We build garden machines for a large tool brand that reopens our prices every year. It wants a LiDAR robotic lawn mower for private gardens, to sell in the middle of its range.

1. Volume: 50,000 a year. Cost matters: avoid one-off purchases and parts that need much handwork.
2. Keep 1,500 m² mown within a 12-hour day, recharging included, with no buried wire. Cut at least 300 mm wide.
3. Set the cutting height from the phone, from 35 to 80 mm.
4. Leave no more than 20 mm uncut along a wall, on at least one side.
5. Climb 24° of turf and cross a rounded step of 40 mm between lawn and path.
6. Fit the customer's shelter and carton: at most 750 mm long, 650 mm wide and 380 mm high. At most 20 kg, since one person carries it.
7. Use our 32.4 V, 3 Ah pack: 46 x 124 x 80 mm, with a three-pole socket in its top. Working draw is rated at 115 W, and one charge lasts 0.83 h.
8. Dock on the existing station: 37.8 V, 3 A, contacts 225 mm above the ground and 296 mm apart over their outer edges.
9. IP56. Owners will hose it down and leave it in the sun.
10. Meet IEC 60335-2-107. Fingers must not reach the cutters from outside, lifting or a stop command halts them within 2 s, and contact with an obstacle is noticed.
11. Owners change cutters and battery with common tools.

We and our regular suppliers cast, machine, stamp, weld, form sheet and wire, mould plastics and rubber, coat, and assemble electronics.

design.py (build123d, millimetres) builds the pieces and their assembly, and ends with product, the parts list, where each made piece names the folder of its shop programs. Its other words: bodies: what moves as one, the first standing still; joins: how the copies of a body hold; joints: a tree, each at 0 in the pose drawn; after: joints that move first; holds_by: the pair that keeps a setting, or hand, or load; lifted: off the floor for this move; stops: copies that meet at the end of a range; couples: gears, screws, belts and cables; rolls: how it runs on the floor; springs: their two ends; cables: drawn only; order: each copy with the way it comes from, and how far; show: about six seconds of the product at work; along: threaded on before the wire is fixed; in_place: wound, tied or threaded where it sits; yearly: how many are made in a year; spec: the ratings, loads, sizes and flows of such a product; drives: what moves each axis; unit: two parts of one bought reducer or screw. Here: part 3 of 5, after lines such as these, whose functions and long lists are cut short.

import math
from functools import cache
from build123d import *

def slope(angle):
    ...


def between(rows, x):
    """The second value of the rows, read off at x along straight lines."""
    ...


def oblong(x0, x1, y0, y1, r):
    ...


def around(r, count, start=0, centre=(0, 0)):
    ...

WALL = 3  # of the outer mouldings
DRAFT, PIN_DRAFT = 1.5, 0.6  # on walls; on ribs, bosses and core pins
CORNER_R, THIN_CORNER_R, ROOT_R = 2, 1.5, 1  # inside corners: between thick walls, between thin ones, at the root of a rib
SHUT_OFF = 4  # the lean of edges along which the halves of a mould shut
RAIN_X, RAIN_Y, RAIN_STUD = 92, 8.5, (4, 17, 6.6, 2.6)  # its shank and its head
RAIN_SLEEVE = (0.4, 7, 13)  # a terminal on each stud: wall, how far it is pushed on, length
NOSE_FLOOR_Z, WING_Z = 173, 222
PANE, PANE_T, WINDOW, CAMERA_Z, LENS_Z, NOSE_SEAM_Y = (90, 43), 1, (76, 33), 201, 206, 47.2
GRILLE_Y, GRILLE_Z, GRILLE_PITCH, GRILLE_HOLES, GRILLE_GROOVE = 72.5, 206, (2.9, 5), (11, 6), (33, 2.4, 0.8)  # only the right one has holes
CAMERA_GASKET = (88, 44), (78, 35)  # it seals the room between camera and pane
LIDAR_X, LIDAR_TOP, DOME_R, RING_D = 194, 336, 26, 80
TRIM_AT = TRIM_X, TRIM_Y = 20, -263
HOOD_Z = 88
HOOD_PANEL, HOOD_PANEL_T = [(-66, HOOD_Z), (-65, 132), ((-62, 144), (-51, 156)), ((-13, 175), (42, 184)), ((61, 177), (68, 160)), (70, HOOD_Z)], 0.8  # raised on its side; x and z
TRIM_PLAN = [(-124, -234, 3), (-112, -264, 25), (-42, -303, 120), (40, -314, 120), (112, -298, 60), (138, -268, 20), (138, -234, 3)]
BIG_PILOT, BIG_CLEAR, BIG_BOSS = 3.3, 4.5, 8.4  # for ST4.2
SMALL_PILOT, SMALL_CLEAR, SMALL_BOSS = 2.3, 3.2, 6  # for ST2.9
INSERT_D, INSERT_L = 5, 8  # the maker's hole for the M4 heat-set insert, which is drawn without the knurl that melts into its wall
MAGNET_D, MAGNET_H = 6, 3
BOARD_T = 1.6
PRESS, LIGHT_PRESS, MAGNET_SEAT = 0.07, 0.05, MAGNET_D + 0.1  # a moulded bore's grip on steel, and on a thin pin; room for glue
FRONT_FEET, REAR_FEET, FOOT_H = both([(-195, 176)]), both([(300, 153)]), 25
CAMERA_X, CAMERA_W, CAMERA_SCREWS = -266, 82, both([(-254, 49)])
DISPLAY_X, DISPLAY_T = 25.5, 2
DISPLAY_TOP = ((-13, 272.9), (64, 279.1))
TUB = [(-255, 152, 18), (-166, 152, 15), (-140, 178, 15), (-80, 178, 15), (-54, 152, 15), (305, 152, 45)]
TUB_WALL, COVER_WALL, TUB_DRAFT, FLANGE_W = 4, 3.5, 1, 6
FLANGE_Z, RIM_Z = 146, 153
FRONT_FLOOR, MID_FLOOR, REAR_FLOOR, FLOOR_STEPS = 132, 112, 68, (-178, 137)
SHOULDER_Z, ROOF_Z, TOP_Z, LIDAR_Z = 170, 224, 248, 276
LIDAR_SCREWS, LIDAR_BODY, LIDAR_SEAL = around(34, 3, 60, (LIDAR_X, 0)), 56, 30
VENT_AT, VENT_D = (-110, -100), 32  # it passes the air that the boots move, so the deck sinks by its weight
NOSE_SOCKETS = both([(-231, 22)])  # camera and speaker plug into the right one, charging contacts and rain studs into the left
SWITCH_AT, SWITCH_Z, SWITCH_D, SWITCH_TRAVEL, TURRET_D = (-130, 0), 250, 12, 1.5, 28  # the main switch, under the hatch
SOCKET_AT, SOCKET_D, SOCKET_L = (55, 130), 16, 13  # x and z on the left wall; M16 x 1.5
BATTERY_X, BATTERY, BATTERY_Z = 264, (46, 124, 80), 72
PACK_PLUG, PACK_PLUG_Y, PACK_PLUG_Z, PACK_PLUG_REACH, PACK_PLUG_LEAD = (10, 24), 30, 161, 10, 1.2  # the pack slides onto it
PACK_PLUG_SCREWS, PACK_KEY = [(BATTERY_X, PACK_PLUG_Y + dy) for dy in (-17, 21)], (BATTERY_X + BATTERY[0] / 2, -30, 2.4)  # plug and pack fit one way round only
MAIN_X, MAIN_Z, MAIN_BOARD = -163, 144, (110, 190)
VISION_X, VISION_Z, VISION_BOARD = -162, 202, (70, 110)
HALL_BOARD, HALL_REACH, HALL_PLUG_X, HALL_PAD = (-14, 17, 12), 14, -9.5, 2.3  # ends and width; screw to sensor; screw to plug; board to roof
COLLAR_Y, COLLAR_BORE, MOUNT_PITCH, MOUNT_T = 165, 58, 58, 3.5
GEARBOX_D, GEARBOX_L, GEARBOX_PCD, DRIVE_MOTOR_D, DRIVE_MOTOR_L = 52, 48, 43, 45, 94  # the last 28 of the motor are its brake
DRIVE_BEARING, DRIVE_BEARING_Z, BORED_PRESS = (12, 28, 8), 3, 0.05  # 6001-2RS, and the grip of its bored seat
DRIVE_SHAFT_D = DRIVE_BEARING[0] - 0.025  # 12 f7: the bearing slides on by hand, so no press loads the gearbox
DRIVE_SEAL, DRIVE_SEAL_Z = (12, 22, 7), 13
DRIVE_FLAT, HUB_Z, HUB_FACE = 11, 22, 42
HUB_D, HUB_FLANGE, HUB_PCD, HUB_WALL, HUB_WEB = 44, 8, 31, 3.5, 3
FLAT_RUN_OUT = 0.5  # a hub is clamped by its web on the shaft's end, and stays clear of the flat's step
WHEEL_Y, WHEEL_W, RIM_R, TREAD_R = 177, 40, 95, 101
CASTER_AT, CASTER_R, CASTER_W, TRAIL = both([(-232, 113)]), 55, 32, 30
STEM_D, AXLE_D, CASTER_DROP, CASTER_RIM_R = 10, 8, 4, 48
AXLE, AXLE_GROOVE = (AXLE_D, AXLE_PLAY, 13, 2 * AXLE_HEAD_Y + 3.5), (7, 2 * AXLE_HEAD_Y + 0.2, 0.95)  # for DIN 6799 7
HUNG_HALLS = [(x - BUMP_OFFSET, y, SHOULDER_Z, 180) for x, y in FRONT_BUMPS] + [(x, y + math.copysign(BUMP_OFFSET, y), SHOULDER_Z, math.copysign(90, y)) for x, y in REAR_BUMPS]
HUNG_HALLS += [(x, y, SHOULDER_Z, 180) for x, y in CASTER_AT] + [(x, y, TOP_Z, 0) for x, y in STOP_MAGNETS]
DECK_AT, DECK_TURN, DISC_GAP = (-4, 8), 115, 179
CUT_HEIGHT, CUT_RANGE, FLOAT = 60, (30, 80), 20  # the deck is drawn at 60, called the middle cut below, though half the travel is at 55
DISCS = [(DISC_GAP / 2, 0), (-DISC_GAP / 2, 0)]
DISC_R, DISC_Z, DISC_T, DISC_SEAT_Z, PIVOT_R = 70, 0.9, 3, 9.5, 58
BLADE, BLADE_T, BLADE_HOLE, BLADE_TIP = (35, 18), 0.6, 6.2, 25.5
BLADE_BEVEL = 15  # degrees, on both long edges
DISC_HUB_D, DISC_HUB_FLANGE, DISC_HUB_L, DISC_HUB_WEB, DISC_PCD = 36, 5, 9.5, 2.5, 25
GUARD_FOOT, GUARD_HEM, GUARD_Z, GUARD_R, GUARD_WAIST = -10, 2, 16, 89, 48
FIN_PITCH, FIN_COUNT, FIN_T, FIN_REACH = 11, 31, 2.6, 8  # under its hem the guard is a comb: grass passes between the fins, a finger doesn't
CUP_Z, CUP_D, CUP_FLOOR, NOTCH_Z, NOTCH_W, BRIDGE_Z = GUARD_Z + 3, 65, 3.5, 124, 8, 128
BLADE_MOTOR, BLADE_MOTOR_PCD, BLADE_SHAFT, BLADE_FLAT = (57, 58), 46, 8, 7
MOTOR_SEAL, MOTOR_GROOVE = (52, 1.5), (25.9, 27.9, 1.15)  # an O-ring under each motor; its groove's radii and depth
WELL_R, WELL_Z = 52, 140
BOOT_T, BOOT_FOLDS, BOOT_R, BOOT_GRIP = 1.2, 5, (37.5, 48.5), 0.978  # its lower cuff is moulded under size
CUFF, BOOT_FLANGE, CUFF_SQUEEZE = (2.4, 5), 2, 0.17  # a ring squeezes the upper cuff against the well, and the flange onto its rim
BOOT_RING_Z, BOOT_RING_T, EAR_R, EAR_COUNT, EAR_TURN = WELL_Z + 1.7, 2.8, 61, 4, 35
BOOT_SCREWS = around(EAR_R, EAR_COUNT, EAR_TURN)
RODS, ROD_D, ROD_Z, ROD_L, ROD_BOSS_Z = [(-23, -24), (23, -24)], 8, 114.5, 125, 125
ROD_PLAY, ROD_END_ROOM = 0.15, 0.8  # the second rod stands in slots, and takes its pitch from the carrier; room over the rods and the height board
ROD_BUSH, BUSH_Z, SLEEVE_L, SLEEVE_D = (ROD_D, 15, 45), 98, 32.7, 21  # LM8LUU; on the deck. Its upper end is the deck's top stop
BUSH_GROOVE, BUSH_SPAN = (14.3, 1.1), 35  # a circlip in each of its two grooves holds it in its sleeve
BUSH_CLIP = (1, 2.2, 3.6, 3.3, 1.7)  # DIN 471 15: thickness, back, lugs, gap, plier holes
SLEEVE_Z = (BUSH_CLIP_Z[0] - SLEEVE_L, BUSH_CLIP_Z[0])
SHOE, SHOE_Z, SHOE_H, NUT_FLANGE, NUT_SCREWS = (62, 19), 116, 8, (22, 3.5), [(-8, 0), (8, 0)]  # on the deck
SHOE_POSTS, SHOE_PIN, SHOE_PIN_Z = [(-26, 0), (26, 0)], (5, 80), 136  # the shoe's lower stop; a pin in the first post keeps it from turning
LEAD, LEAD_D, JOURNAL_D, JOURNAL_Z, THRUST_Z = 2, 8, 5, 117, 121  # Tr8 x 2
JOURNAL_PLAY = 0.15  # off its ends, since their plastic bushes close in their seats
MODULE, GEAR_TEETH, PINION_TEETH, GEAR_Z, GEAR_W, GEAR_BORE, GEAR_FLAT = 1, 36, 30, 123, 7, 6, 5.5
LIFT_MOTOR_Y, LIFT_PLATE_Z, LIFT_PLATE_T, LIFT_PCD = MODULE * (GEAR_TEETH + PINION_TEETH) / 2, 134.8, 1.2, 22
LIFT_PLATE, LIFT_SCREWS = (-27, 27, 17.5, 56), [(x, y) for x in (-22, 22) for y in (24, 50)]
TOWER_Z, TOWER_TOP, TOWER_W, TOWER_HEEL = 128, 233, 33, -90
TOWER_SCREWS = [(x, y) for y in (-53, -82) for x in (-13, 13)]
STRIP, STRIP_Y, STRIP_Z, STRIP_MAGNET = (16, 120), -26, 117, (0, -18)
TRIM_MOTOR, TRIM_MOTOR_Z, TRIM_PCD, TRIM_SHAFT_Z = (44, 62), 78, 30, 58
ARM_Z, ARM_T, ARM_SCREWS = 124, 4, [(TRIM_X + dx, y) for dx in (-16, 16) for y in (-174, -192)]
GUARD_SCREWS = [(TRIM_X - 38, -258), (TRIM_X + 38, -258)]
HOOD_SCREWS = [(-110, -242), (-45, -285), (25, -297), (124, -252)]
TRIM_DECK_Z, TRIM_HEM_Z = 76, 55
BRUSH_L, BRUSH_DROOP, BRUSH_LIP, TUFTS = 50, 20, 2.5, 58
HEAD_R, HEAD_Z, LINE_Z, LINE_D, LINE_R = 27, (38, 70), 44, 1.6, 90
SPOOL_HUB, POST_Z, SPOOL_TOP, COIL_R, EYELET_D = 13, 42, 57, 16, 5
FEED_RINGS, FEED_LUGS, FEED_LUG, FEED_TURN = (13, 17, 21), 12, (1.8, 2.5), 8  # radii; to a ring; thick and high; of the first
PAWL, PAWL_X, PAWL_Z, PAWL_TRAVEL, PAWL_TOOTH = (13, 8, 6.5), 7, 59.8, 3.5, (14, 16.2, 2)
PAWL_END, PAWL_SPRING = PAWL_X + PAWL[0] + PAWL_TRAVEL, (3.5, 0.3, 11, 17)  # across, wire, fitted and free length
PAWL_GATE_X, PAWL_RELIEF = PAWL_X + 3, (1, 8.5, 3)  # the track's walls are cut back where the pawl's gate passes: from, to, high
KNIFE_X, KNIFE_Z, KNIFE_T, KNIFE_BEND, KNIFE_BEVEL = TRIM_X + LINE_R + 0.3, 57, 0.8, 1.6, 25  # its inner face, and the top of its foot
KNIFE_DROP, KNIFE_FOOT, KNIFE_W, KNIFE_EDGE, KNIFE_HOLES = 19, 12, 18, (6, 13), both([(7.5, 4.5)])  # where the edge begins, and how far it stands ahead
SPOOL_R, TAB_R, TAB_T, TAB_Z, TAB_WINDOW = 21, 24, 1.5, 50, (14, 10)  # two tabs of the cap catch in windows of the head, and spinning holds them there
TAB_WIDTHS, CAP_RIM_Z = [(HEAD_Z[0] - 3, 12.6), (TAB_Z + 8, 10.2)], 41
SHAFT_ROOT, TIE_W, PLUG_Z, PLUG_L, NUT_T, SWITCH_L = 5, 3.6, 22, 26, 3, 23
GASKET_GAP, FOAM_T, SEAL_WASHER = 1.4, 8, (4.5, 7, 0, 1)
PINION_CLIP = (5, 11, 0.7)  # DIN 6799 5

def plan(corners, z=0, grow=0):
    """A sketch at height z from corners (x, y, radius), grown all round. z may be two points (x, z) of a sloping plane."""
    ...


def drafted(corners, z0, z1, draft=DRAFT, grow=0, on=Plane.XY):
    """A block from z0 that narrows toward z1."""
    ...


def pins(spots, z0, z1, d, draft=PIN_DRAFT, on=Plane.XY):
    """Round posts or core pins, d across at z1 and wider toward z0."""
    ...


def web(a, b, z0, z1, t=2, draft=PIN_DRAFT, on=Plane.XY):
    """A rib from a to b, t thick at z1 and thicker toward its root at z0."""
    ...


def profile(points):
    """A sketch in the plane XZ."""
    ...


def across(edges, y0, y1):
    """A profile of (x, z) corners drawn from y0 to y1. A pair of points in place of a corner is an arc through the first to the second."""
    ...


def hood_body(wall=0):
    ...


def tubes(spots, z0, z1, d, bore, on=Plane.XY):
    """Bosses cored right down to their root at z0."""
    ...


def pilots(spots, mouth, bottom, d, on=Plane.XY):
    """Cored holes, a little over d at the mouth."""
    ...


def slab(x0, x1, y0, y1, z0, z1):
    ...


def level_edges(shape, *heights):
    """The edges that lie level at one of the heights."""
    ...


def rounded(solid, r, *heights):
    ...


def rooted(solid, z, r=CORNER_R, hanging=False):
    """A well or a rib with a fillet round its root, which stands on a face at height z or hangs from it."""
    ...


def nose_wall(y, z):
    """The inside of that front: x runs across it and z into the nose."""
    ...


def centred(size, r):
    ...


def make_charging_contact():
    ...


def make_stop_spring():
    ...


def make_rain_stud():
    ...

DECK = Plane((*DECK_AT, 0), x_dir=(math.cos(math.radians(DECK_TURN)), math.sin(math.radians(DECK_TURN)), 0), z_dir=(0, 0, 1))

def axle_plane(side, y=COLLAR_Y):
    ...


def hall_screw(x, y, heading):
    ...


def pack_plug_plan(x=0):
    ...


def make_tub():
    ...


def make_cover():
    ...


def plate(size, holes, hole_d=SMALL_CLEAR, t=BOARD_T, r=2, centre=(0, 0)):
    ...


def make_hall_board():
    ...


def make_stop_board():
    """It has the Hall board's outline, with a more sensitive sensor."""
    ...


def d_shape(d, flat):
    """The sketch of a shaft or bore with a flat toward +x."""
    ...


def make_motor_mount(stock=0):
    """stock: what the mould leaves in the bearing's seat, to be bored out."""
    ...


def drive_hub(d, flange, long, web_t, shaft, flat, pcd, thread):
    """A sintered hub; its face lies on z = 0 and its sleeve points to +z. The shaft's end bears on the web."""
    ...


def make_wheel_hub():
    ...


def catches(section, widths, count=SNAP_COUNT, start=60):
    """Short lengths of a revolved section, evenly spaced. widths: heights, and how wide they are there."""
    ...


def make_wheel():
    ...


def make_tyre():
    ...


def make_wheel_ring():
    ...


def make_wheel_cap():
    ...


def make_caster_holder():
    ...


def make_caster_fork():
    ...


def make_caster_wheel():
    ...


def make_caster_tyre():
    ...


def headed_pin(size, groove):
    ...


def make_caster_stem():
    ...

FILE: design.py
def make_caster_axle():
    return headed_pin(AXLE, AXLE_GROOVE)


# Cutting deck


def motor_screws(centre, guard):
    """Six round each blade motor; two of them also carry the guard."""
    return [spot for k, spot in enumerate(around(BLADE_MOTOR_PCD / 2, 6, 90, centre)) if (k % 3 == 0) == guard]

def make_carrier(stock=0):
    """stock: what the mould leaves at the mouth of each bush's seat, to be bored out."""
    bridge = [(-68, -23, 2), (68, -23, 2), (68, 23, 2), (38, 14, 20), (-38, 14, 20), (-68, 23, 2)]
    floor, under, (low, top) = CUP_Z + CUP_FLOOR, BRIDGE_Z - TUB_WALL, SLEEVE_Z
    r = (ROD_BUSH[1] - BORED_PRESS) / 2
    seat = [(0, low), (r - 3 * stock, low), (r - stock, top - 0.5 - stock), (r + 0.5, top), (0, top)]
    ribs = [((-54, 10), (54, 10)), ((-20, -10), (20, -10))] + [((way * a, b), (way * c, d)) for way in (1, -1) for a, b, c, d in ((19.5, -15, 19.5, 10.5), (32, -20.5, 52, -20.5))]
    right = pins(DISCS[:1], BRIDGE_Z, CUP_Z, CUP_D) + pins(RODS[1:], BRIDGE_Z, low, SLEEVE_D - 0.4)
    hanging = right + [post.mirror(Plane.YZ) for post in right]
    with BuildPart() as carrier:
        add([drafted(bridge, BRIDGE_Z, BRIDGE_Z - 9), *hanging])
        add(rounded(drafted(bridge, BRIDGE_Z - 9, under, grow=-3).cut(*hanging), THIN_CORNER_R, under), mode=Mode.SUBTRACT)
        add(pins(RODS, BRIDGE_Z, top, SLEEVE_D - 0.4 + 2 * (2 * BRIDGE_Z - low - top) * slope(PIN_DRAFT)) + pins([STRIP_MAGNET], BRIDGE_Z, BRIDGE_Z + 4, MAGNET_D + 3.6))
        add(rooted(Part() + [web(a, b, BRIDGE_Z - 1, BRIDGE_Z + 8, 2.4) for a, b in ribs], BRIDGE_Z, ROOT_R))
        add([rounded(cup, 1.2, floor) for cup in pins(DISCS, BRIDGE_Z, floor, CUP_D - 6.4)] + pins(DISCS, CUP_Z, floor, 22.2, 0), mode=Mode.SUBTRACT)
        add(pins([spot for centre in DISCS for guard in (True, False) for spot in motor_screws(centre, guard)], CUP_Z, floor, BIG_CLEAR, 0), mode=Mode.SUBTRACT)
        add([web((x, 20), (x, 40), BRIDGE_Z + 1, NOTCH_Z - 4, NOTCH_W, SHUT_OFF) for x, _ in DISCS], mode=Mode.SUBTRACT)  # for the motors' cables
        add([a - b for a, b in zip(*(pins(DISCS, floor - MOTOR_GROOVE[2], floor, 2 * r, 0) for r in MOTOR_GROOVE[1::-1]))], mode=Mode.SUBTRACT)
        with Locations(*RODS):
            add(Solid.revolve(profile(seat), 360, Axis.Z), mode=Mode.SUBTRACT)
        add(pins([(0, 0)], under, BRIDGE_Z, 13, 0) + pins(SHOE_POSTS[:1], under, BRIDGE_Z, SHOE_PIN[0] + 2, 0) + pins([STRIP_MAGNET], BRIDGE_Z + 5, BRIDGE_Z + 1, MAGNET_SEAT, 0), mode=Mode.SUBTRACT)
    return carrier.part


def boot_lines():
    """Inside and outside of a boot at the middle cutting height, from the foot of the cup up. The tie lies between two beads on the lower cuff."""
    (cuff_t, cuff_l), (inner, outer), rim = CUFF, BOOT_R, WELL_Z - CUT_HEIGHT - CUP_Z
    low, high, top = 8, rim - cuff_l, rim + BOOT_FLANGE
    step = (high - low - 4) / (2 * BOOT_FOLDS + 1)
    folds = [((inner, outer)[k % 2], low + 2.5 + k * step + land) for k in range(1, 2 * BOOT_FOLDS + 1) for land in (-0.5, 0.5)]
    cup, lean = CUP_D / 2 + 0.05, BOOT_T * math.hypot(step - 1, outer - inner) / step
    inside = [(cup * BOOT_GRIP, 0), (cup * BOOT_GRIP, low), *((r - lean / 2, z) for r, z in folds), (WELL_R - cuff_t, high - 0.8), (WELL_R - cuff_t, top)]
    outside = [(cup + 3.4, 0), (cup + 3.4, 1.4), (cup + BOOT_T, 1.4), (cup + BOOT_T, TIE_W + 1.6), (cup + 3.4, TIE_W + 1.6), (cup + 3.4, low), *((r + lean / 2, z) for r, z in folds)]
    outside += [(WELL_R - 0.8, high - 1.6), (WELL_R, high), (WELL_R, rim), (WELL_R + TUB_WALL - 0.8, rim), (WELL_R + TUB_WALL - 0.8, top)]
    return inside, outside


def make_boot():
    inside, outside = boot_lines()
    with BuildPart() as boot:
        revolve(profile(inside + outside[::-1]), Axis.Z)
    return boot.part


def make_boot_ring():
    """Its ears seat on the tub's bosses, and so set the squeeze."""
    (cuff_t, cuff_l), edge = CUFF, WELL_R + TUB_WALL
    spigot, low = WELL_R - cuff_t * (1 - CUFF_SQUEEZE), WELL_Z - cuff_l + 0.5 - BOOT_RING_Z
    with BuildPart() as boot_ring:
        revolve(profile([(spigot - 2.6, low), (spigot - 0.8, low), (spigot - 0.05, low + 1.5), (spigot + 0.02, 0), (edge, 0), (edge, BOOT_RING_T), (spigot - 2.8, BOOT_RING_T)]), Axis.Z)
        with BuildSketch():
            with PolarLocations(EAR_R - 3, EAR_COUNT, EAR_TURN):
                SlotCenterToCenter(6, 8)
        extrude(amount=BOOT_RING_T)
        add(pins(BOOT_SCREWS, 0, BOOT_RING_T, SMALL_CLEAR, 0), mode=Mode.SUBTRACT)
    return boot_ring.part


def guard_body(z0, z1, grow0, grow1):
    """The outline round both discs, grown by so much at each of two heights."""
    waist = oblong(-DISC_GAP / 2, DISC_GAP / 2, -GUARD_WAIST, GUARD_WAIST, 0)
    middle = Solid.make_loft([plan(waist, z0, grow0).outer_wire(), plan(waist, z1, grow1).outer_wire()], ruled=True)
    return middle.fuse(*(Solid.make_cone(GUARD_R + grow0, GUARD_R + grow1, z1 - z0, Plane((x, y, z0))) for x, y in DISCS))


def make_deck_guard():
    """A closed wall at each side and fins that lie the way it drives reach below the blades. The fins are ramps, and lift the deck."""
    top, belly, side, travel = GUARD_Z + WALL, WALL + 0.7, FIN_COUNT // 2 * FIN_PITCH, Rot(0, 0, -DECK_TURN)
    half = [(FIN_T / 2 - 0.2, GUARD_FOOT), (FIN_T / 2, GUARD_HEM), (FIN_T / 2 - 0.2, GUARD_Z)]
    fin = Solid.extrude(Face(Wire.make_polygon([(-200, y, z) for y, z in half + [(-y, z) for y, z in half[::-1]]])), (400, 0, 0))
    with BuildPart() as guard:
        add([guard_body(GUARD_FOOT, GUARD_HEM, WALL, belly + FIN_REACH), guard_body(GUARD_HEM, GUARD_Z - 2, belly + FIN_REACH, WALL - 1)])
        add(Compound([travel * Pos(0, k * FIN_PITCH - side, 0) * fin for k in range(FIN_COUNT)]), mode=Mode.INTERSECT)
        add(guard_body(GUARD_HEM, top, belly, WALL))
        add(guard_body(GUARD_FOOT, GUARD_HEM, WALL, belly) - travel * slab(-200, 200, -side, side, GUARD_FOOT, GUARD_HEM))
        add(rounded(guard_body(GUARD_FOOT, GUARD_Z, 0.7, 0), THIN_CORNER_R, GUARD_Z), mode=Mode.SUBTRACT)
        add([web(a, b, GUARD_Z + 1, GUARD_Z - 3.5) for centre in DISCS for a, b in zip(around(32, 12, 15, centre), around(GUARD_R + 1, 12, 15, centre))])
        add(pins(DISCS, GUARD_Z, top, 22, 0), mode=Mode.SUBTRACT)
        for centre in DISCS:
            add(pins(motor_screws(centre, True), GUARD_Z, top, BIG_CLEAR, 0) + pins(motor_screws(centre, False), GUARD_Z, top, 9, 0), mode=Mode.SUBTRACT)
    return guard.part


def make_disc():
    top, seat = DISC_Z + DISC_T, DISC_SEAT_Z - DISC_T
    rim = [(29, DISC_Z), (DISC_R, DISC_Z), (DISC_R - 0.2, top + 2.5), (DISC_R - 2.2, top + 2.5), (DISC_R - 2.4, top), (30.3, top)]
    centre = [(23, DISC_SEAT_Z), (DISC_HUB_D / 2 + 2.2, DISC_SEAT_Z), (DISC_HUB_D / 2 + 2, DISC_SEAT_Z + 2.5), (DISC_HUB_D / 2 + 0.4, DISC_SEAT_Z + 2.5), (DISC_HUB_D / 2 + 0.1, DISC_SEAT_Z), (6.5, DISC_SEAT_Z), (6.5, seat), (21.8, seat)]
    with BuildPart() as disc:
        revolve(profile(rim + centre), Axis.Z)
        fillet(level_edges(disc.part, top) + level_edges(disc.part, seat).sort_by(SortBy.RADIUS)[-1:], THIN_CORNER_R)
        add([rooted(boss, top, ROOT_R) for boss in pins(around(PIVOT_R, 3), top, top + 5.5, 2 * INSERT_D)])
        add(pins(around(PIVOT_R, 3), DISC_Z, top + 5.5, INSERT_D, 0) + pins(around(DISC_PCD / 2, 3), seat, DISC_SEAT_Z, BIG_CLEAR, 0), mode=Mode.SUBTRACT)
    return disc.part


def make_disc_hub():
    return drive_hub(DISC_HUB_D, DISC_HUB_FLANGE, DISC_HUB_L, DISC_HUB_WEB, BLADE_SHAFT, BLADE_FLAT, DISC_PCD, 4)


def make_blade():
    long, wide = BLADE
    run = BLADE_T / slope(BLADE_BEVEL)
    with BuildPart() as blade:
        with BuildSketch(Plane.YZ.offset(BLADE_TIP - long)):
            Polygon((-wide / 2, 0), (wide / 2, 0), (wide / 2 - run, BLADE_T), (run - wide / 2, BLADE_T), align=None)
        extrude(amount=long)
        Cylinder(BLADE_HOLE / 2, 4 * BLADE_T, mode=Mode.SUBTRACT)
    return blade.part


# Height lift


def make_lift_shoe():
    """The carrier's bridge rests on its rim."""
    long, wide = SHOE
    outline = oblong(-long / 2, long / 2, -wide / 2, wide / 2, 6)
    with BuildPart() as shoe:
        add(drafted(outline, 0, SHOE_H))
        add(drafted(outline, SHOE_H, WALL, grow=-2.4), mode=Mode.SUBTRACT)
        add(pins(SHOE_POSTS[:1], 0, SHOE_H - 0.5, SHOE_PIN[0] + 4.4) + pins(NUT_SCREWS, 0, SHOE_H - 0.5, SMALL_BOSS))
        add(pins(SHOE_POSTS[:1], 0, SHOE_H, SHOE_PIN[0] + 0.5, 0) + pins([(0, 0)], 0, SHOE_H, 10.4, 0) + pins(NUT_SCREWS, 0, SHOE_H, SMALL_PILOT, 0), mode=Mode.SUBTRACT)
    return shoe.part


def tower_underside(lift=0):
    """All that lies under and ahead of the tower's foot, back and top."""
    line = [(TOWER_HEEL - 16, TOWER_Z + lift), (-43 - lift, TOWER_Z + lift), (-37.5 - lift, TOWER_TOP + lift, CORNER_R + lift), (60, TOWER_TOP + lift), (60, 0), (TOWER_HEEL - 16, 0)]
    return Solid.extrude(Plane.YZ.offset(-80) * plan(line), (160, 0, 0))


def make_lift_tower():
    top, half = TOWER_TOP + WALL, STRIP[0] / 2
    rod_end, strip_end = ROD_Z + ROD_L + ROD_END_ROOM, STRIP_Z + STRIP[1] + ROD_END_ROOM
    stop = BUSH_Z + ROD_BUSH[2] + CUT_RANGE[1]  # a collar round each rod reaches down to here, and ends the deck's travel
    body = [(-TOWER_W, TOWER_HEEL, 4), (TOWER_W, TOWER_HEEL, 4), (TOWER_W, -8, 6), (10, 9, 8), (-10, 9, 8), (-TOWER_W, -8, 6)]
    back = [(TOWER_HEEL - 9, TOWER_Z + TUB_WALL), (-46.4, TOWER_Z + TUB_WALL, CORNER_R), (-40.8, top), (TOWER_HEEL - 9, top)]
    with BuildPart() as tower:
        add(drafted(body, top, TOWER_Z, -0.6))
        add(Solid.extrude(Plane.YZ.offset(-60) * plan(back), (120, 0, 0)), mode=Mode.SUBTRACT)
        for x, y in [*RODS, (0, 0)]:  # a gusset up the back, and a rib over the top to each boss
            loft([plan(oblong(x - 2, x + 2, TOWER_HEEL + 1, -44, 0), TOWER_Z + 1), plan(oblong(x - 1, x + 1, -46.5, -39.5, 0), top + 5)], ruled=True)
            fillet([edge for edge in tower.edges(Select.NEW) if edge.center().Z < top - 1 and edge.center().Y > TOWER_HEEL + 5], ROOT_R)
            add(web((x, -40.5), (x, y - 4.5), top - 1, top + 5, 2.2))
        add(tower_underside(), mode=Mode.SUBTRACT)
        add(pins(RODS, TOWER_TOP, rod_end + 2.4, ROD_D + 5) + pins([(0, 0)], TOWER_TOP, top + 5, JOURNAL_D + 7))
        add(pins(RODS, TOWER_TOP + 1, stop, ROD_BUSH[1] + 1))
        add(web((-half - 2.2, STRIP_Y - BOARD_T / 2), (half + 2.2, STRIP_Y - BOARD_T / 2), top - 1, strip_end + 2.1, BOARD_T + 4))
        add(pins(RODS[:1], stop, rod_end, ROD_D + 0.05, 0) + pins([(0, 0)], TOWER_TOP, top + 5, JOURNAL_D + 2 - PRESS, 0) + pins(TOWER_SCREWS, TOWER_Z, TOWER_Z + TUB_WALL, BIG_CLEAR, 0), mode=Mode.SUBTRACT)
        with BuildSketch(Plane.XY.offset(stop)):
            with Locations(RODS[1]):
                SlotCenterToCenter(2 * ROD_PLAY, ROD_D + 0.05)
        extrude(amount=rod_end - stop, mode=Mode.SUBTRACT)
        add(web((-half - 0.1, STRIP_Y - BOARD_T / 2), (half + 0.1, STRIP_Y - BOARD_T / 2), TOWER_TOP, strip_end, BOARD_T + 0.15), mode=Mode.SUBTRACT)
    return tower.part


def lift_plate_holes():
    motor = (0, LIFT_MOTOR_Y)
    return [(motor, 16.2)] + [(spot, 3.4) for spot in around(LIFT_PCD / 2, 4, 45, motor)] + [(spot, SMALL_CLEAR) for spot in LIFT_SCREWS]


def make_lift_plate():
    with BuildPart() as lift_plate:
        extrude(plan(oblong(*LIFT_PLATE, 3)), LIFT_PLATE_T, (0, 0, 1))
        add([hole for spot, d in lift_plate_holes() for hole in pins([spot], 0, LIFT_PLATE_T, d, 0)], mode=Mode.SUBTRACT)
    return lift_plate.part


def spur_gear(teeth):
    """Involute, 20 degrees, with 0.15 of backlash in the pair; a tooth points to +x."""
    pitch, pressure = MODULE * teeth / 2, math.radians(20)
    base, root, tip = pitch * math.cos(pressure), pitch - 1.25 * MODULE, pitch + MODULE
    involute = lambda r: math.tan(a := math.acos(min(base / r, 1))) - a
    half = lambda r: math.degrees((math.pi * MODULE / 2 - 0.075) / (2 * pitch) + involute(pitch) - involute(r))
    spot = lambda r, angle: around(r, 1, angle)[0]
    with BuildPart() as gear:
        with BuildSketch():
            with BuildLine():
                for k in range(teeth):
                    at, following = 360 * k / teeth, 360 * (k + 1) / teeth
                    for way in (-1, 1):
                        ThreePointArc(*(spot(r, at + way * half(r)) for r in (base + 0.1, pitch + 0.15, tip)))
                        Line(spot(root, at + way * half(base)), spot(base + 0.1, at + way * half(base + 0.1)))
                    Line(spot(tip, at - half(tip)), spot(tip, at + half(tip)))
                    Line(spot(root, at + half(base)), spot(root, following - half(base)))
            make_face()
        extrude(amount=GEAR_W)
        revolve(profile([(5.6, GEAR_W), (5.9, WALL), (root - 2.5, WALL), (root - 2.2, GEAR_W)]), Axis.Z, mode=Mode.SUBTRACT)
        extrude(d_shape(GEAR_BORE - PRESS, GEAR_FLAT - PRESS), GEAR_W, (0, 0, 1), mode=Mode.SUBTRACT)
    return gear.part


def make_lift_gear():
    return spur_gear(GEAR_TEETH)


def make_lift_pinion():
    return spur_gear(PINION_TEETH)


# Trimmer


def make_trimmer_arm():
    top, floor, cup = ARM_Z + ARM_T, TRIM_MOTOR_Z - 3.5, TRIM_MOTOR[0] + 6.6
    x0, x1 = TRIM_X - 25, TRIM_X + 25
    outline = [(x0, -167, 3), (x0, -238, 6), (x0 - 21, -249, 6), (x0 - 21, -267, 6), (x1 + 21, -267, 6), (x1 + 21, -249, 6), (x1, -238, 6), (x1, -167, 3)]
    with BuildPart() as arm:
        add([drafted(outline, top, ARM_Z), *pins([TRIM_AT], top, floor, cup)])
        add([rooted(web((x, -171), (x, -258), ARM_Z + 1, ARM_Z - 10, 2.6), ARM_Z, ROOT_R, hanging=True) for x in (x0 + 2.7, TRIM_X, x1 - 2.7)])
        add(pins(GUARD_SCREWS, top, top + 12.5, BIG_BOSS))
        add([rounded(pins([TRIM_AT], top, TRIM_MOTOR_Z, TRIM_MOTOR[0] + 0.4)[0], 0.8, TRIM_MOTOR_Z)] + pins([TRIM_AT], floor, TRIM_MOTOR_Z, 16.2, 0) + pins(around(TRIM_PCD / 2, 4, 45, TRIM_AT), floor, TRIM_MOTOR_Z, 3.4, 0), mode=Mode.SUBTRACT)
        add(pins(ARM_SCREWS, ARM_Z, top, BIG_CLEAR, 0) + pilots(GUARD_SCREWS, ARM_Z, top + 10, BIG_PILOT), mode=Mode.SUBTRACT)
    return arm.part


def guard_hollow():
    """Open toward the skirt."""
    return [(TRIM_PLAN[0][0] - 8, -214, 5), *TRIM_PLAN[1:-1], (TRIM_PLAN[-1][0], -214, 5)]


def knife_screws():
    return [(KNIFE_X + x, TRIM_Y + y) for x, y in KNIFE_HOLES]


def make_line_knife():
    """Its blade lies on z = 0 and runs along x; its foot stands up from there, with its seat on x = 0."""
    (start, ahead), half, outer = KNIFE_EDGE, KNIFE_W / 2, KNIFE_BEND + KNIFE_T
    with BuildPart() as knife:
        with BuildSketch(Plane.XZ) as section:
            Polygon((0, 0), (KNIFE_DROP, 0), (KNIFE_DROP, KNIFE_T), (KNIFE_T, KNIFE_T), (KNIFE_T, KNIFE_FOOT), (0, KNIFE_FOOT), align=None)
            fillet(section.vertices().sort_by_distance((KNIFE_T, KNIFE_T, 0))[0], KNIFE_BEND)
            fillet(section.vertices().sort_by_distance((0, 0, 0))[0], outer)
        extrude(amount=half, both=True)
        with BuildSketch(Plane.YZ.offset(start)):
            Polygon((-ahead, 0), (0, 0), (0, KNIFE_T), (KNIFE_T / slope(KNIFE_BEVEL) - ahead, KNIFE_T), align=None)
        extrude(amount=KNIFE_DROP - start)
        add(pins([(y, z) for z, y in KNIFE_HOLES], 0, KNIFE_T, SMALL_CLEAR, 0, Plane.YZ), mode=Mode.SUBTRACT)
    return knife.part


def make_trimmer_guard():
    under = TRIM_DECK_Z - WALL
    with BuildPart() as guard:
        add(drafted(TRIM_PLAN, TRIM_HEM_Z, TRIM_DECK_Z + BRUSH_LIP))
        add([drafted(TRIM_PLAN, TRIM_DECK_Z + BRUSH_LIP, TRIM_DECK_Z, grow=-2.8), slab(-200, 200, TRIM_PLAN[0][1] - 8, -200, TRIM_DECK_Z, HOOD_Z)], mode=Mode.SUBTRACT)  # a lip keeps the brush in
        add([rooted(post, TRIM_DECK_Z, ROOT_R) for post in pins(GUARD_SCREWS, under, ARM_Z, 14, 0.6)])
        add(rounded(drafted(guard_hollow(), TRIM_HEM_Z, under, grow=-WALL), THIN_CORNER_R, under), mode=Mode.SUBTRACT)
        add(tubes(knife_screws(), under + 0.5, KNIFE_Z, SMALL_BOSS + 0.5, SMALL_PILOT))
        add([web((x + 2, y), (TRIM_PLAN[-1][0] - 14, y), under + 0.5, KNIFE_Z + 2) for x, y in knife_screws()])
        add(pins(GUARD_SCREWS, under, ARM_Z - 3.5, 9.2, 0.6) + pins(GUARD_SCREWS, ARM_Z - 3.5, ARM_Z, BIG_CLEAR, 0) + pins(HOOD_SCREWS, under, TRIM_DECK_Z, SMALL_CLEAR, 0), mode=Mode.SUBTRACT)
        with BuildSketch(Plane.XY.offset(under)):
            with Locations((TRIM_X, TRIM_Y + 20)):
                SlotCenterToCenter(40, TRIM_MOTOR[0] + 7.4, rotation=90)
        extrude(amount=WALL, mode=Mode.SUBTRACT)
    return guard.part


def beside_hood(grow=0):
    """What the hood leaves free for the skirt and the arch's trim."""
    lean = lambda y, z: Wire.make_polygon([(x, side - y - grow, z) for x, side in ((-200, 0), (50, 0), (58, -8), (200, -8), (200, 100), (-200, 100))])
    return Solid.make_loft([lean(236, 70), lean(234, HOOD_Z + 4), lean(224, HOOD_Z + 18), lean(218, 215)], ruled=True)


def make_trimmer_hood():
    panel = across(HOOD_PANEL, -400, TRIM_Y + 12)
    with BuildPart() as hood:
        add([hood_body(), hood_body(-HOOD_PANEL_T) & panel])
        add(slab(-200, 200, -400, -100, 0, HOOD_Z), mode=Mode.SUBTRACT)
        add(drafted(TRIM_PLAN, HOOD_Z, HOOD_Z + WALL, 3, -0.6))
        add([hood_body(WALL), hood_body(WALL - HOOD_PANEL_T) & panel.moved(Pos(0, 0, -WALL)), beside_hood()], mode=Mode.SUBTRACT)
        add(tubes(HOOD_SCREWS, HOOD_Z, TRIM_DECK_Z, SMALL_BOSS, SMALL_PILOT))
    return hood.part


def head_hollow(grow=0):
    low, top = HEAD_Z
    return Solid.make_cone(HEAD_R - 2.6 + grow, HEAD_R - 3 + grow, top - 3.5 - low, Plane((0, 0, low)))


def make_trimmer_head():
    (low, top), r, (wide, high) = HEAD_Z, HEAD_R, TAB_WINDOW
    roof, half = top - 3.5, PAWL[1] / 2 + 0.25
    with BuildPart() as head:
        revolve(profile([(0, top), (r - 2.4, top), (r - 0.4, top - 2), (r, low), (0, low)]), Axis.Z)
        add(rounded(head_hollow(), THIN_CORNER_R, roof), mode=Mode.SUBTRACT)
        add([slab(-wide / 2, wide / 2, *sorted((way * 20, way * 30)), TAB_Z, TAB_Z + high) for way in (1, -1)], mode=Mode.SUBTRACT)
        add(rooted(pins([(0, 0)], roof, POST_Z, SPOOL_HUB - 0.5)[0], roof, ROOT_R, hanging=True))
        add(web((1.8 - r, 0), (r - 1.8, 0), roof + 0.5, PAWL_Z + 0.5, 2 * half + 3.4))
        for way in (1, -1):  # a track for each pawl, and under it a pad for the eyelet
            add(drafted(oblong(*sorted((way * (PAWL_END + 0.3), way * (r - 1.5))), -4, 4, 0), PAWL_Z + 1, low, PIN_DRAFT))
            add(drafted(oblong(*sorted((way * PAWL_X, way * PAWL_END)), -half, half, 0), roof, PAWL_Z, -PIN_DRAFT), mode=Mode.SUBTRACT)
            add(slab(*sorted(way * (PAWL_X + x) for x in PAWL_RELIEF[:2]), -PAWL[1], PAWL[1], PAWL_Z, PAWL_Z + PAWL_RELIEF[2]), mode=Mode.SUBTRACT)
            add(pins([(0, LINE_Z)], way * PAWL_END, way * (r + 1), EYELET_D - LIGHT_PRESS, 0, Plane.YZ), mode=Mode.SUBTRACT)
        extrude(Plane.XY.offset(TRIM_SHAFT_Z) * d_shape(GEAR_BORE + 0.05, GEAR_FLAT + 0.05), 8, (0, 0, 1), mode=Mode.SUBTRACT)
        add(pins([(0, 0)], top, TRIM_SHAFT_Z + 8, GEAR_BORE + 0.3, 4) + pins([(0, 0)], TRIM_SHAFT_Z - 3, TRIM_SHAFT_Z, 3.4, 3) + pins([(0, 0)], POST_Z, TRIM_SHAFT_Z - 3, 7.4), mode=Mode.SUBTRACT)
    return head.part


def make_spool():
    low, top, barrel, (thick, high) = HEAD_Z[0], SPOOL_TOP, SPOOL_HUB / 2 + 3, FEED_LUG
    with BuildPart() as spool:
        revolve(profile([(0, low), (barrel, low), (SPOOL_R, low + 1.2), (SPOOL_R, low + 2.6), (barrel, low + 3.8), (barrel, top - 3), (SPOOL_R, top - 2), (SPOOL_R, top), (0, top)]), Axis.Z)
        for k, (inner, outer) in enumerate(zip(FEED_RINGS, FEED_RINGS[1:])):
            with PolarLocations(0, FEED_LUGS, FEED_TURN + k * 180 / FEED_LUGS):
                add(slab(inner + 0.1, outer - 0.1, -thick / 2, thick / 2, top, top + high))
        add(pins([(0, 0)], top, low, SPOOL_HUB - 0.15), mode=Mode.SUBTRACT)
    return spool.part


def make_feed_pawl():
    """In the head's coordinates, at rest. Its spring lies in the open channel."""
    (long, wide, high), (inner, outer, thick), (d, _, fitted, _) = PAWL, PAWL_TOOTH, PAWL_SPRING
    top = PAWL_Z + high
    with BuildPart() as pawl:
        add(drafted(oblong(PAWL_X, PAWL_X + long, -wide / 2, wide / 2, 0.5), PAWL_Z, top, PIN_DRAFT))
        add(drafted(oblong(PAWL_END - fitted, PAWL_END, -d / 2 - 0.2, d / 2 + 0.2, 0), top - d - 0.4, top, -PIN_DRAFT), mode=Mode.SUBTRACT)
        add(slab(inner, outer, -thick / 2, thick / 2, SPOOL_TOP + 0.3, PAWL_Z))
    return pawl.part


def make_pawl_spring():
    d, wire, fitted, _ = PAWL_SPRING
    with BuildPart() as spring:
        with BuildSketch():
            Circle(d / 2)
            Circle(d / 2 - wire, mode=Mode.SUBTRACT)
        extrude(amount=fitted)
    return spring.part


def make_spool_cap():
    low, r, ledge = HEAD_Z[0], HEAD_R, TAB_Z + 0.2
    tab = [(TAB_R - TAB_T - 0.15, low - 1), (TAB_R - 0.15, low - 1), (TAB_R, ledge), (TAB_R + 1.1, ledge), (TAB_R + 1.1, ledge + 1.5), (TAB_R - 0.3, ledge + 7), (TAB_R - TAB_T + 0.1, ledge + 7)]
    with BuildPart() as cap:
        revolve(profile([(0, low - 2.5), (r + 0.6, low - 2.5), (r + 2.35, low - 0.8), (r + 2.5, CAP_RIM_Z), (r + 0.6, CAP_RIM_Z), (r + 0.25, low), (0, low)]), Axis.Z)
        add(catches(tab, TAB_WIDTHS, 2, 90))
        add(catches([(TAB_R - 0.19, low - 2.5), (TAB_R + 1.9, low - 2.5), (TAB_R + 1.8, low), (TAB_R - 0.14, low)], [(z, wide + 0.6) for z, wide in TAB_WIDTHS], 2, 90), mode=Mode.SUBTRACT)  # the mould reaches each barb through these
    return cap.part


# Bought parts


def turned(points):
    with BuildPart() as part:
        revolve(profile(points), Axis.Z)
    return part.part


def ring(bore, outside, z0, z1):
    return turned([(bore / 2, z0), (outside / 2, z0), (outside / 2, z1), (bore / 2, z1)])


def pan_screw(d, long, head, high, point):
    return turned([(0, -long), (d / 10 if point > 1 else d * 0.39, -long), (d / 2, point - long), (d / 2, 0), (head / 2, 0), (head / 2, high * 0.5), (head * 0.31, high), (0, high)])


def make_tapping_screw(d, long):
    return pan_screw(d, long, 1.9 * d, 0.83 * d, 0.8 * d)


def make_machine_screw(d, long):
    return pan_screw(d, long, *{3: (5.6, 2.4), 4: (8, 3.1), 5: (9.5, 3.7)}[d], 0.12 * d)


def make_blade_screw():
    """Its shoulder seats on the insert and leaves the blade free."""
    return turned([(0, -7), (1.6, -7), (2, -6.5), (2, 0), (3, 0), (3, DISC_Z), (5.5, DISC_Z), (5.5, DISC_Z + 0.8), (3, DISC_Z + 2.2), (0, DISC_Z + 2.2)])


def make_e_clip(groove, outside, t):
    with BuildPart() as clip:
        add(ring(groove, outside, 0, t))
        add(slab(0, outside, -groove * 0.42, groove * 0.42, 0, t), mode=Mode.SUBTRACT)
    return clip.part


def make_o_ring(bore, cord):
    with BuildPart() as o_ring:
        Torus((bore + cord) / 2, cord / 2)
    return o_ring.part


def make_bush(bore, outside, long, flange, t=1):
    return turned([(bore / 2, t), (flange / 2, t), (flange / 2, 0), (outside / 2, 0), (outside / 2, t - long + 0.6), (outside / 2 - 0.35, t - long), (bore / 2, t - long)])


def make_ball_bush():
    (bore, outside, long), (root, wide) = ROD_BUSH, BUSH_GROOVE
    with BuildPart() as bush:
        add(turned([(bore / 2 + 0.02, 0), (outside / 2 - 0.4, 0), (outside / 2, 0.4), (outside / 2, long - 0.4), (outside / 2 - 0.4, long), (bore / 2 + 0.02, long)]))
        add([ring(root, outside + 1, z, z + wide) for z in ((long - BUSH_SPAN) / 2, (long + BUSH_SPAN) / 2 - wide)], mode=Mode.SUBTRACT)
    return bush.part


def make_circlip(groove, t, back, lug, gap, hole):
    """As it sits in its groove. It thins from its back toward its two lugs."""
    r, lug_x = groove / 2, gap / 2 + hole
    with BuildPart() as clip:
        with BuildSketch():
            with Locations((0, 0.2 * back)):
                Circle(r + 0.8 * back)
            Rectangle(gap + 4 * hole, r + lug, align=(Align.CENTER, Align.MAX))
            Circle(r + lug, mode=Mode.INTERSECT)
            Circle(r, mode=Mode.SUBTRACT)
            Rectangle(gap, r + 2 * lug, align=(Align.CENTER, Align.MAX), mode=Mode.SUBTRACT)
            with Locations(*[(side * lug_x, -math.sqrt((r + lug - hole) ** 2 - lug_x**2)) for side in (1, -1)]):
                Circle(hole / 2, mode=Mode.SUBTRACT)
        extrude(amount=t)
    return clip.part


def make_rod(d, long):
    return turned([(0, 0), (d / 2 - 0.3, 0), (d / 2, 0.8), (d / 2, long - 0.8), (d / 2 - 0.3, long), (0, long)])


def make_bearing(bore, outside, wide):
    """Its inner and its outer ring."""
    split = bore + 0.32 * (outside - bore)
    outer = [(split / 2 + 0.1, 0.3), (outside * 0.43, 0.3), (outside * 0.43, 0), (outside / 2, 0)]
    return ring(bore, split, 0, wide), turned(outer + [(r, wide - z) for r, z in outer[::-1]])


def make_shaft_seal():
    r, outer, wide = DRIVE_SHAFT_D / 2, DRIVE_SEAL[1] / 2, DRIVE_SEAL[2]
    return turned([(r, 0.3), (r + 1.5, 0), (outer - 0.35, 0), (outer, 0.7), (outer, wide - 0.7), (outer - 0.35, wide), (outer - 1.3, wide), (outer - 1.4, 2), (r + 2.3, 2), (r + 2.5, wide - 0.8), (r + 1.6, wide - 0.4), (r, wide - 2), (r + 1.4, 1.7), (r, 0.7)])


def make_motor_case(d, long, boss, boss_high, shaft, holes, thread):
    """The face lies on z = 0 and the body runs down from it."""
    with BuildPart() as case:
        revolve(profile([(0, -long), (d / 2 - 1, -long), (d / 2, 1 - long), (d / 2, -0.5), (d / 2 - 0.5, 0), (boss / 2, 0), (boss / 2, boss_high - 0.4), (boss / 2 - 0.4, boss_high), (boss * 0.38, boss_high), (boss * 0.38, boss_high - 0.5), (shaft / 2 + 0.1, boss_high - 0.5), (shaft / 2 + 0.1, -SHAFT_ROOT), (0, -SHAFT_ROOT)]), Axis.Z)
        add(pins(holes, 0, -2.2 * thread, thread, 0), mode=Mode.SUBTRACT)
    return case.part


def make_motor_shaft(d, end, flat, flat_from, thread=0, collar=None):
    with BuildPart() as shaft:
        revolve(profile([(0, -SHAFT_ROOT), (d / 2, -SHAFT_ROOT), (d / 2, end - 0.6), (d / 2 - 0.4, end), (0, end)]), Axis.Z)
        if collar:
            add(pins([(0, 0)], -SHAFT_ROOT, collar[1], collar[0], 0))
        add(slab(flat - d / 2, d, -d, d, flat_from, end), mode=Mode.SUBTRACT)
        if thread:
            add(pins([(0, 0)], end, end - 3 * thread, thread, 0), mode=Mode.SUBTRACT)
    return shaft.part


def make_lift_motor_shaft():
    """The pinion sits between the end of its flat and a clip."""
    face, (groove, _, t) = LIFT_PLATE_Z + LIFT_PLATE_T, PINION_CLIP
    with BuildPart() as shaft:
        add(make_motor_shaft(GEAR_BORE, 16, GEAR_FLAT, face - GEAR_Z - GEAR_W))
        add(ring(groove, 2 * GEAR_BORE, face - GEAR_Z, face - GEAR_Z + t + 0.04), mode=Mode.SUBTRACT)
    return shaft.part


def make_lead_screw():
    """Tr8 x 2 with its ends turned; heights from the floor."""
    seat, top, r = GEAR_Z, TOWER_TOP - 1.2, (JOURNAL_D - JOURNAL_PLAY) / 2
    line = [(0, JOURNAL_Z), (r - 0.4, JOURNAL_Z), (r, JOURNAL_Z + 0.4), (r, seat), (GEAR_BORE / 2, seat), (GEAR_BORE / 2, GEAR_Z + GEAR_W), (LEAD_D / 2, GEAR_Z + GEAR_W), (LEAD_D / 2, top), (r, top), (r, top + 5.6), (r - 0.4, top + 6), (0, top + 6)]
    with BuildPart() as screw:
        revolve(profile(line), Axis.Z)
        add(slab(GEAR_FLAT - GEAR_BORE / 2, 5, -5, 5, seat, GEAR_Z + GEAR_W), mode=Mode.SUBTRACT)
    return screw.part


def make_lead_nut():
    flange, t = NUT_FLANGE
    with BuildPart() as nut:
        add([ring(LEAD_D + 0.1, flange, -t, 0), ring(LEAD_D + 0.1, 10.2, 0, 11.5)])
        add(pins(NUT_SCREWS, -t, 0, SMALL_CLEAR, 0), mode=Mode.SUBTRACT)
    return nut.part


def make_boot_tie(d):
    with BuildPart() as tie:
        add([ring(d, d + 2.2, 0, TIE_W), slab(d / 2 + 0.5, d / 2 + 4.5, -3, 3, 0, TIE_W)])
    return tie.part


def make_pin_terminal():
    """A slit sleeve above z = 0, and the barrel for the lead below it."""
    (wall, grip, long), bore = RAIN_SLEEVE, RAIN_STUD[0]
    with BuildPart() as terminal:
        add([ring(bore, bore + 2 * wall, 0, grip), turned([(0.7, grip - long), (0.7 + wall, grip - long), (0.7 + wall, -2), (bore / 2 + wall, 0), (bore / 2, 0), (0.7, -1.8)])])
        add(slab(0, bore, -0.3, 0.3, 0.5, grip), mode=Mode.SUBTRACT)
    return terminal.part


def make_buffer():
    with BuildPart() as buffer:
        revolve(profile([(0, 6), (2, 6), (2, 0), (7.5, 0), (7.5, FOOT_H), (2, FOOT_H), (2, FOOT_H + 7), (1.6, FOOT_H + 7.5), (0, FOOT_H + 7.5)]), Axis.Z)
    return buffer.part


def make_vent():
    """For a wall that reaches down from z = 0. Its membrane spans the top of its bore."""
    bore, neck, lip = VENT_D / 2 - 3, VENT_D / 2 + 0.15, VENT_D / 2 + 2
    return turned([(0, 2), (lip - 0.7, 2), (lip, 1.3), (lip, 0), (neck, 0), (neck, -WALL), (lip, -WALL), (lip, -WALL - 1.3), (lip - 0.7, -WALL - 2), (bore, -WALL - 2), (bore, 1), (0, 1)])


def make_socket():
    with BuildPart() as socket:
        with BuildSketch():
            RegularPolygon(10, 6, major_radius=False, rotation=0)
        extrude(amount=4)
        add(pins([(0, 0)], 0, -SOCKET_L, SOCKET_D, 0))
        add(pins([(0, 0)], 4, -5, 12, 0), mode=Mode.SUBTRACT)
    return socket.part


def make_thin_nut(across_flats, thread):
    with BuildPart() as nut:
        with BuildSketch():
            RegularPolygon(across_flats / 2, 6, major_radius=False)
            Circle(thread / 2, mode=Mode.SUBTRACT)
        extrude(amount=NUT_T)
    return nut.part


def make_main_switch():
    """Its bezel lies on z = 0, and its two tags point down."""
    with BuildPart() as switch:
        revolve(profile([(0, -2.6), (4.6, -2.6), (4.6, 1.5), (6.2, 1.5), (7, 0.7), (7, 0), (SWITCH_D / 2, 0), (SWITCH_D / 2, -12), (5, -12), (5, -18), (0, -18)]), Axis.Z)
        add([slab(-1, 1, y - 0.25, y + 0.25, -SWITCH_L, -18) for y in (-2.5, 2.5)])
    return switch.part


def make_plug():
    """Angled; its cable leaves toward +x."""
    with BuildPart() as plug:
        revolve(profile([(0, -4.5), (5.5, -4.5), (6, -4), (6, 4), (9, 4), (9, 13), (7.5, 14), (7.5, PLUG_Z + 6), (6, PLUG_Z + 7.5), (0, PLUG_Z + 7.5)]), Axis.Z)
        add(pins([(0, PLUG_Z)], 0, PLUG_L, 10, 3, Plane.YZ))
    return plug.part


def make_battery():
    (long, wide, high), (key_x, key_y, key_t) = BATTERY, PACK_KEY
    with BuildPart() as pack:
        extrude(plan(oblong(-long / 2, long / 2, -wide / 2, wide / 2, 4)), high, (0, 0, 1))
        fillet(level_edges(pack.part, high), CORNER_R)
        extrude(plan(pack_plug_plan(), high, 0.1), PACK_PLUG_REACH + 1, (0, 0, -1), mode=Mode.SUBTRACT)
        add(drafted(pack_plug_plan(), high, high - PACK_PLUG_LEAD, 45, PACK_PLUG_LEAD + 0.1), mode=Mode.SUBTRACT)
        add(slab(key_x - BATTERY_X - 3.5, long, key_y - key_t - 0.3, key_y + key_t + 0.3, 0, high), mode=Mode.SUBTRACT)
    return pack.part

def make_battery_plug():
    """Its flange lies on z = 0."""
    holes, long = [(x - BATTERY_X, y) for x, y in PACK_PLUG_SCREWS], PACK_PLUG_Z - BATTERY_Z - BATTERY[2] + PACK_PLUG_REACH
    (_, first), (_, last) = holes
    with BuildPart() as plug:
        add(plate((PACK_PLUG[0], last - first + 8), holes, t=2.5, centre=(0, (first + last) / 2)))
        extrude(plan(pack_plug_plan()), long, (0, 0, -1))
        chamfer(plug.faces().sort_by(Axis.Z)[0].edges(), PACK_PLUG_LEAD)
    return plug.part


def block(long, wide, high):
    with BuildPart() as part:
        Box(long, wide, high, align=(Align.CENTER, Align.CENTER, Align.MIN))
    return part.part


def make_lidar_base():
    top = LIDAR_TOP - DOME_R - LIDAR_Z
    lugs = [(x - LIDAR_X, y) for x, y in LIDAR_SCREWS]
    with BuildPart() as base:
        revolve(profile([(0, 0), (LIDAR_BODY / 2, 0), (LIDAR_BODY / 2, top + 1.2), (DOME_R + 0.6, top + 2.2), (DOME_R, top + 2.2), (DOME_R, top), (3.1, top), (3.1, top - 6), (0, top - 6)]), Axis.Z)
        add([web((x * 0.7, y * 0.7), (x, y), 0, WALL, 8, 0) for x, y in lugs] + pins(lugs, 0, WALL, 8, 0))
        add(pins(lugs, 0, WALL, SMALL_CLEAR, 0), mode=Mode.SUBTRACT)
    return base.part


def make_lidar_dome():
    with BuildPart() as dome:
        Sphere(DOME_R, arc_size1=0, align=None)
        Sphere(DOME_R - 1.5, mode=Mode.SUBTRACT)
    return dome.part


def make_lidar_rotor():
    with BuildPart() as rotor:
        add(pins([(0, 0)], -6, 1, 6, 0) + pins([(0, 0)], 1, 18, 26, 0))
        split(bisect_by=Plane((0, 0, 11), z_dir=(1, 0, 1.6)), keep=Keep.BOTTOM)  # the mirror
    return rotor.part


def make_camera():
    """A fisheye lens beside the depth sensor's emitter and receiver, in the product's coordinates. Screwing it down wedges its hood onto the gasket."""
    seat, wall, (outside, opening) = NOSE_FLOOR_Z + WALL + 8, nose_wall(0, CAMERA_Z), CAMERA_GASKET
    with BuildPart() as camera:
        extrude(wall * plan(centred(outside, 6), GASKET_GAP), 32, (1, 0, 0))
        extrude(wall * plan(centred(opening, 3), GASKET_GAP), 32, (1, 0, 0), mode=Mode.SUBTRACT)
        add(slab(CAMERA_X, 0, -60, 60, 0, 300), mode=Mode.SUBTRACT)
        add(slab(CAMERA_X, CAMERA_X + 20, -CAMERA_W / 2, CAMERA_W / 2, seat, CAMERA_Z + 19))
        add([slab(x - 4, x + 4, y - 9, y + 9, seat, seat + 2.5) for x, y in CAMERA_SCREWS])
        add(pins([(20, LENS_Z)], CAMERA_X, CAMERA_X - 12, 17, 3, Plane.YZ) + pins([(-6, LENS_Z + 1), (-21, LENS_Z + 1)], CAMERA_X, CAMERA_X - 14, 8, 3, Plane.YZ))
        add(pins(CAMERA_SCREWS, seat, seat + 2.5, SMALL_CLEAR, 0), mode=Mode.SUBTRACT)
    return camera.part


def make_speaker():
    return turned([(0, -5), (6.75, -5), (6.75, -3.1), (11.4, -3.1), (11.7, -1.1), (14, -1.1), (14, 0), (12, 0), (12, -0.6), (5, -2), (0, -1)])


def make_line():
    """Three metres wound on the spool. Its two ends are among the cables."""
    return ring(SPOOL_HUB + 6, 2 * COIL_R, LINE_Z - 2, SPOOL_TOP - 3.2)


def make_brush():
    """A strip that follows the guard's rim, with its tufts fanned out and down."""
    outer, inner = (plan(TRIM_PLAN, TRIM_DECK_Z, grow) for grow in (-3, -8))
    keep = slab(-200, 200, -400, TRIM_PLAN[0][1] - 12, 0, 200)
    rim = Wire(plan(TRIM_PLAN, (TRIM_DECK_Z + HOOD_Z) / 2 + 1, -5).outer_wire().intersect(keep).edges())
    with BuildPart() as brush:
        extrude(outer - inner, HOOD_Z - TRIM_DECK_Z, (0, 0, 1))
        add(keep, mode=Mode.INTERSECT)
        tufts = []
        for k in range(TUFTS):
            spot, way = rim.position_at((k + 0.5) / TUFTS), rim.tangent_at((k + 0.5) / TUFTS)
            out = Vector(way.Y, -way.X) * math.copysign(1, way.X)
            tufts.append(Solid.make_cone(2, 2.6, BRUSH_L, Plane(spot, z_dir=out - Vector(0, 0, slope(BRUSH_DROOP)))))
        add(tufts)
    return brush.part


# Where the pieces stand

DOWN = Rot(180, 0, 0)
ON_DECK = Location(DECK) * Pos(0, 0, CUT_HEIGHT)
AXLES = [Location(axle_plane(side)) for side in (1, -1)]
WHEELS = [Location(axle_plane(side, WHEEL_Y)) for side in (1, -1)]
CASTERS = [Pos(x, y, 0) for x, y in CASTER_AT]
CASTER_AXLES = [caster * Pos(TRAIL, 0, CASTER_R) * Rot(-90, 0, 0) for caster in CASTERS]
SPINDLES = [ON_DECK * Pos(x, y, 0) for x, y in DISCS]
PIVOTS = [spindle * Rot(0, 0, 120 * k) * Pos(PIVOT_R, 0, 0) for spindle in SPINDLES for k in range(3)]
LIFT, LIFT_MOTOR = Location(DECK), Location(DECK) * Pos(0, LIFT_MOTOR_Y, 0)
TRIMMER, MOTOR_Z = Pos(*TRIM_AT, 0), CUP_Z + CUP_FLOOR
DRIVE_SHAFT_L, BLADE_SHAFT_L = HUB_FACE - HUB_WEB, MOTOR_Z - DISC_SEAT_Z - DISC_HUB_WEB
HALLS = [Pos(*hall_screw(x, y, heading), z - COVER_WALL - HALL_PAD) * Rot(0, 0, heading) * DOWN for x, y, z, heading in HUNG_HALLS]
HEIGHT_BOARD = LIFT * Pos(0, STRIP_Y, STRIP_Z + STRIP[1] / 2) * Rot(90, 0, 0)
FEET, LID_Z = FRONT_FEET + REAR_FEET, REAR_FLOOR - GASKET_GAP
SPEAKER = Location(nose_wall(GRILLE_Y, GRILLE_Z)) * DOWN
DISPLAY = Pos(DISPLAY_X, 0, between(DISPLAY_TOP, DISPLAY_X)) * Rot(0, -math.degrees(math.atan(between(DISPLAY_TOP, 1) - between(DISPLAY_TOP, 0))), 0)
SOCKET = Pos(SOCKET_AT[0], (FLANGE_Z - SOCKET_AT[1]) * slope(TUB_DRAFT) - TUB[0][1], SOCKET_AT[1]) * Rot(90 + TUB_DRAFT, 0, 0)
PLUG = SOCKET * Rot(0, 0, 90)
CAMERA_SOCKET, CHARGE_SOCKET = (Pos(x, y, SHOULDER_Z) * Rot(0, 0, math.copysign(90, y)) for x, y in NOSE_SOCKETS)
SWITCH = Pos(*SWITCH_AT, SWITCH_Z)
PAWLS = [TRIMMER * Rot(0, 0, turn) for turn in (0, 180)]
PAWL_SPRINGS = [pawl * Pos(PAWL_END, 0, PAWL_Z + PAWL[2] - PAWL_SPRING[0] / 2 - 0.2) * Rot(0, -90, 0) for pawl in PAWLS]


def at(spots, z, on=(Pos(),), turn=Pos()):
    """The places of copies at height z in each of the frames."""
    return [frame * Pos(x, y, z) * turn for frame in on for x, y, *_ in spots]


if __name__ == "__main__":
    big, small, long_small, tiny = (make_tapping_screw(*size) for size in ((4.2, 16), (2.9, 9.5), (2.9, 13), (2.2, 6.5)))
    m3x6, m3x8, m4x8, m4x10, m4x12, m5x10, m5x12 = (make_machine_screw(*size) for size in ((3, 6), (3, 8), (4, 8), (4, 10), (4, 12), (5, 10), (5, 12)))
    magnet, insert, seal_washer, motor_o_ring = ring(0, MAGNET_D, 0, MAGNET_H), ring(4, INSERT_D, -INSERT_L, 0), ring(*SEAL_WASHER), make_o_ring(*MOTOR_SEAL)
    drive_inner, drive_outer = make_bearing(*DRIVE_BEARING)
    journal_bush, stop_board = make_bush(JOURNAL_D, JOURNAL_D + 2, 5, 11), make_stop_board()
    mount, hub, wheel, tyre, wheel_ring, cap = make_motor_mount(), make_wheel_hub(), make_wheel(), make_tyre(), make_wheel_ring(), make_wheel_cap()
    gearbox = make_motor_case(GEARBOX_D, GEARBOX_L, DRIVE_BEARING[1], DRIVE_BEARING_Z, 15, around(GEARBOX_PCD / 2, 4), 4)
    drive_motor, drive_shaft = ring(0, DRIVE_MOTOR_D, -GEARBOX_L - DRIVE_MOTOR_L, -GEARBOX_L), make_motor_shaft(DRIVE_SHAFT_D, DRIVE_SHAFT_L, DRIVE_FLAT, HUB_Z - FLAT_RUN_OUT, 5, (15, DRIVE_BEARING_Z))
    drive_o_ring, shaft_seal = make_o_ring(COLLAR_BORE - 1, 3), make_shaft_seal()
    holder, fork, caster_wheel, caster_tyre, stem, axle = make_caster_holder(), make_caster_fork(), make_caster_wheel(), make_caster_tyre(), make_caster_stem(), make_caster_axle()
    stem_bush, axle_bush, rod_bush = make_bush(STEM_D, 12, 7, 18), make_bush(AXLE_D, 12, 8, 16, 2), make_ball_bush()
    stem_clip, axle_clip, bush_clip, rod = make_e_clip(8, 16, 1), make_e_clip(7, 14, 0.9), make_circlip(BUSH_GROOVE[0], *BUSH_CLIP), make_rod(ROD_D, ROD_L)
    blade_motor = make_motor_case(*BLADE_MOTOR, 22, 2.5, BLADE_SHAFT, around(BLADE_MOTOR_PCD / 2, 6, 90), 4)
    blade_shaft = make_motor_shaft(BLADE_SHAFT, BLADE_SHAFT_L, BLADE_FLAT, MOTOR_Z - DISC_SEAT_Z - DISC_HUB_L - FLAT_RUN_OUT, 4)
    boot, boot_ring, disc, disc_hub, blade, blade_screw = make_boot(), make_boot_ring(), make_disc(), make_disc_hub(), make_blade(), make_blade_screw()
    cup_tie = make_boot_tie(CUP_D + 2 * BOOT_T - 0.2)
    lift_gearbox, lift_motor = make_motor_case(28, 27, 16, 2, GEAR_BORE, around(LIFT_PCD / 2, 4, 45), 3), ring(0, 27.7, -65, -27)
    trim_motor = make_motor_case(*TRIM_MOTOR, 16, 2, GEAR_BORE, around(TRIM_PCD / 2, 4, 45), 3)
    trim_shaft = make_motor_shaft(GEAR_BORE, TRIM_MOTOR_Z - TRIM_SHAFT_Z, GEAR_FLAT, TRIM_MOTOR_Z - HEAD_Z[1] - 0.3, 3)
    pin_terminal = make_pin_terminal()
    hall_board, buffer, contact, rain_stud, stop_spring = make_hall_board(), make_buffer(), make_charging_contact(), make_rain_stud(), make_stop_spring()
    socket, socket_nut, plug = make_socket(), make_thin_nut(19, SOCKET_D), make_plug()
    pawl, pawl_spring, eyelet = make_feed_pawl(), make_pawl_spring(), make_bush(3, EYELET_D, 4.4, 7, 0.8)
    centre, lift_face = [(0, 0)], LIFT_MOTOR * Pos(0, 0, LIFT_PLATE_Z + LIFT_PLATE_T) * DOWN
    vision, main = Pos(VISION_X, 0, 0), Pos(MAIN_X, 0, 0)

    assembly = Compound(children=[
        Pos() * make_tub(),  # Tub-1
        Pos() * make_cover(),  # Cover-1
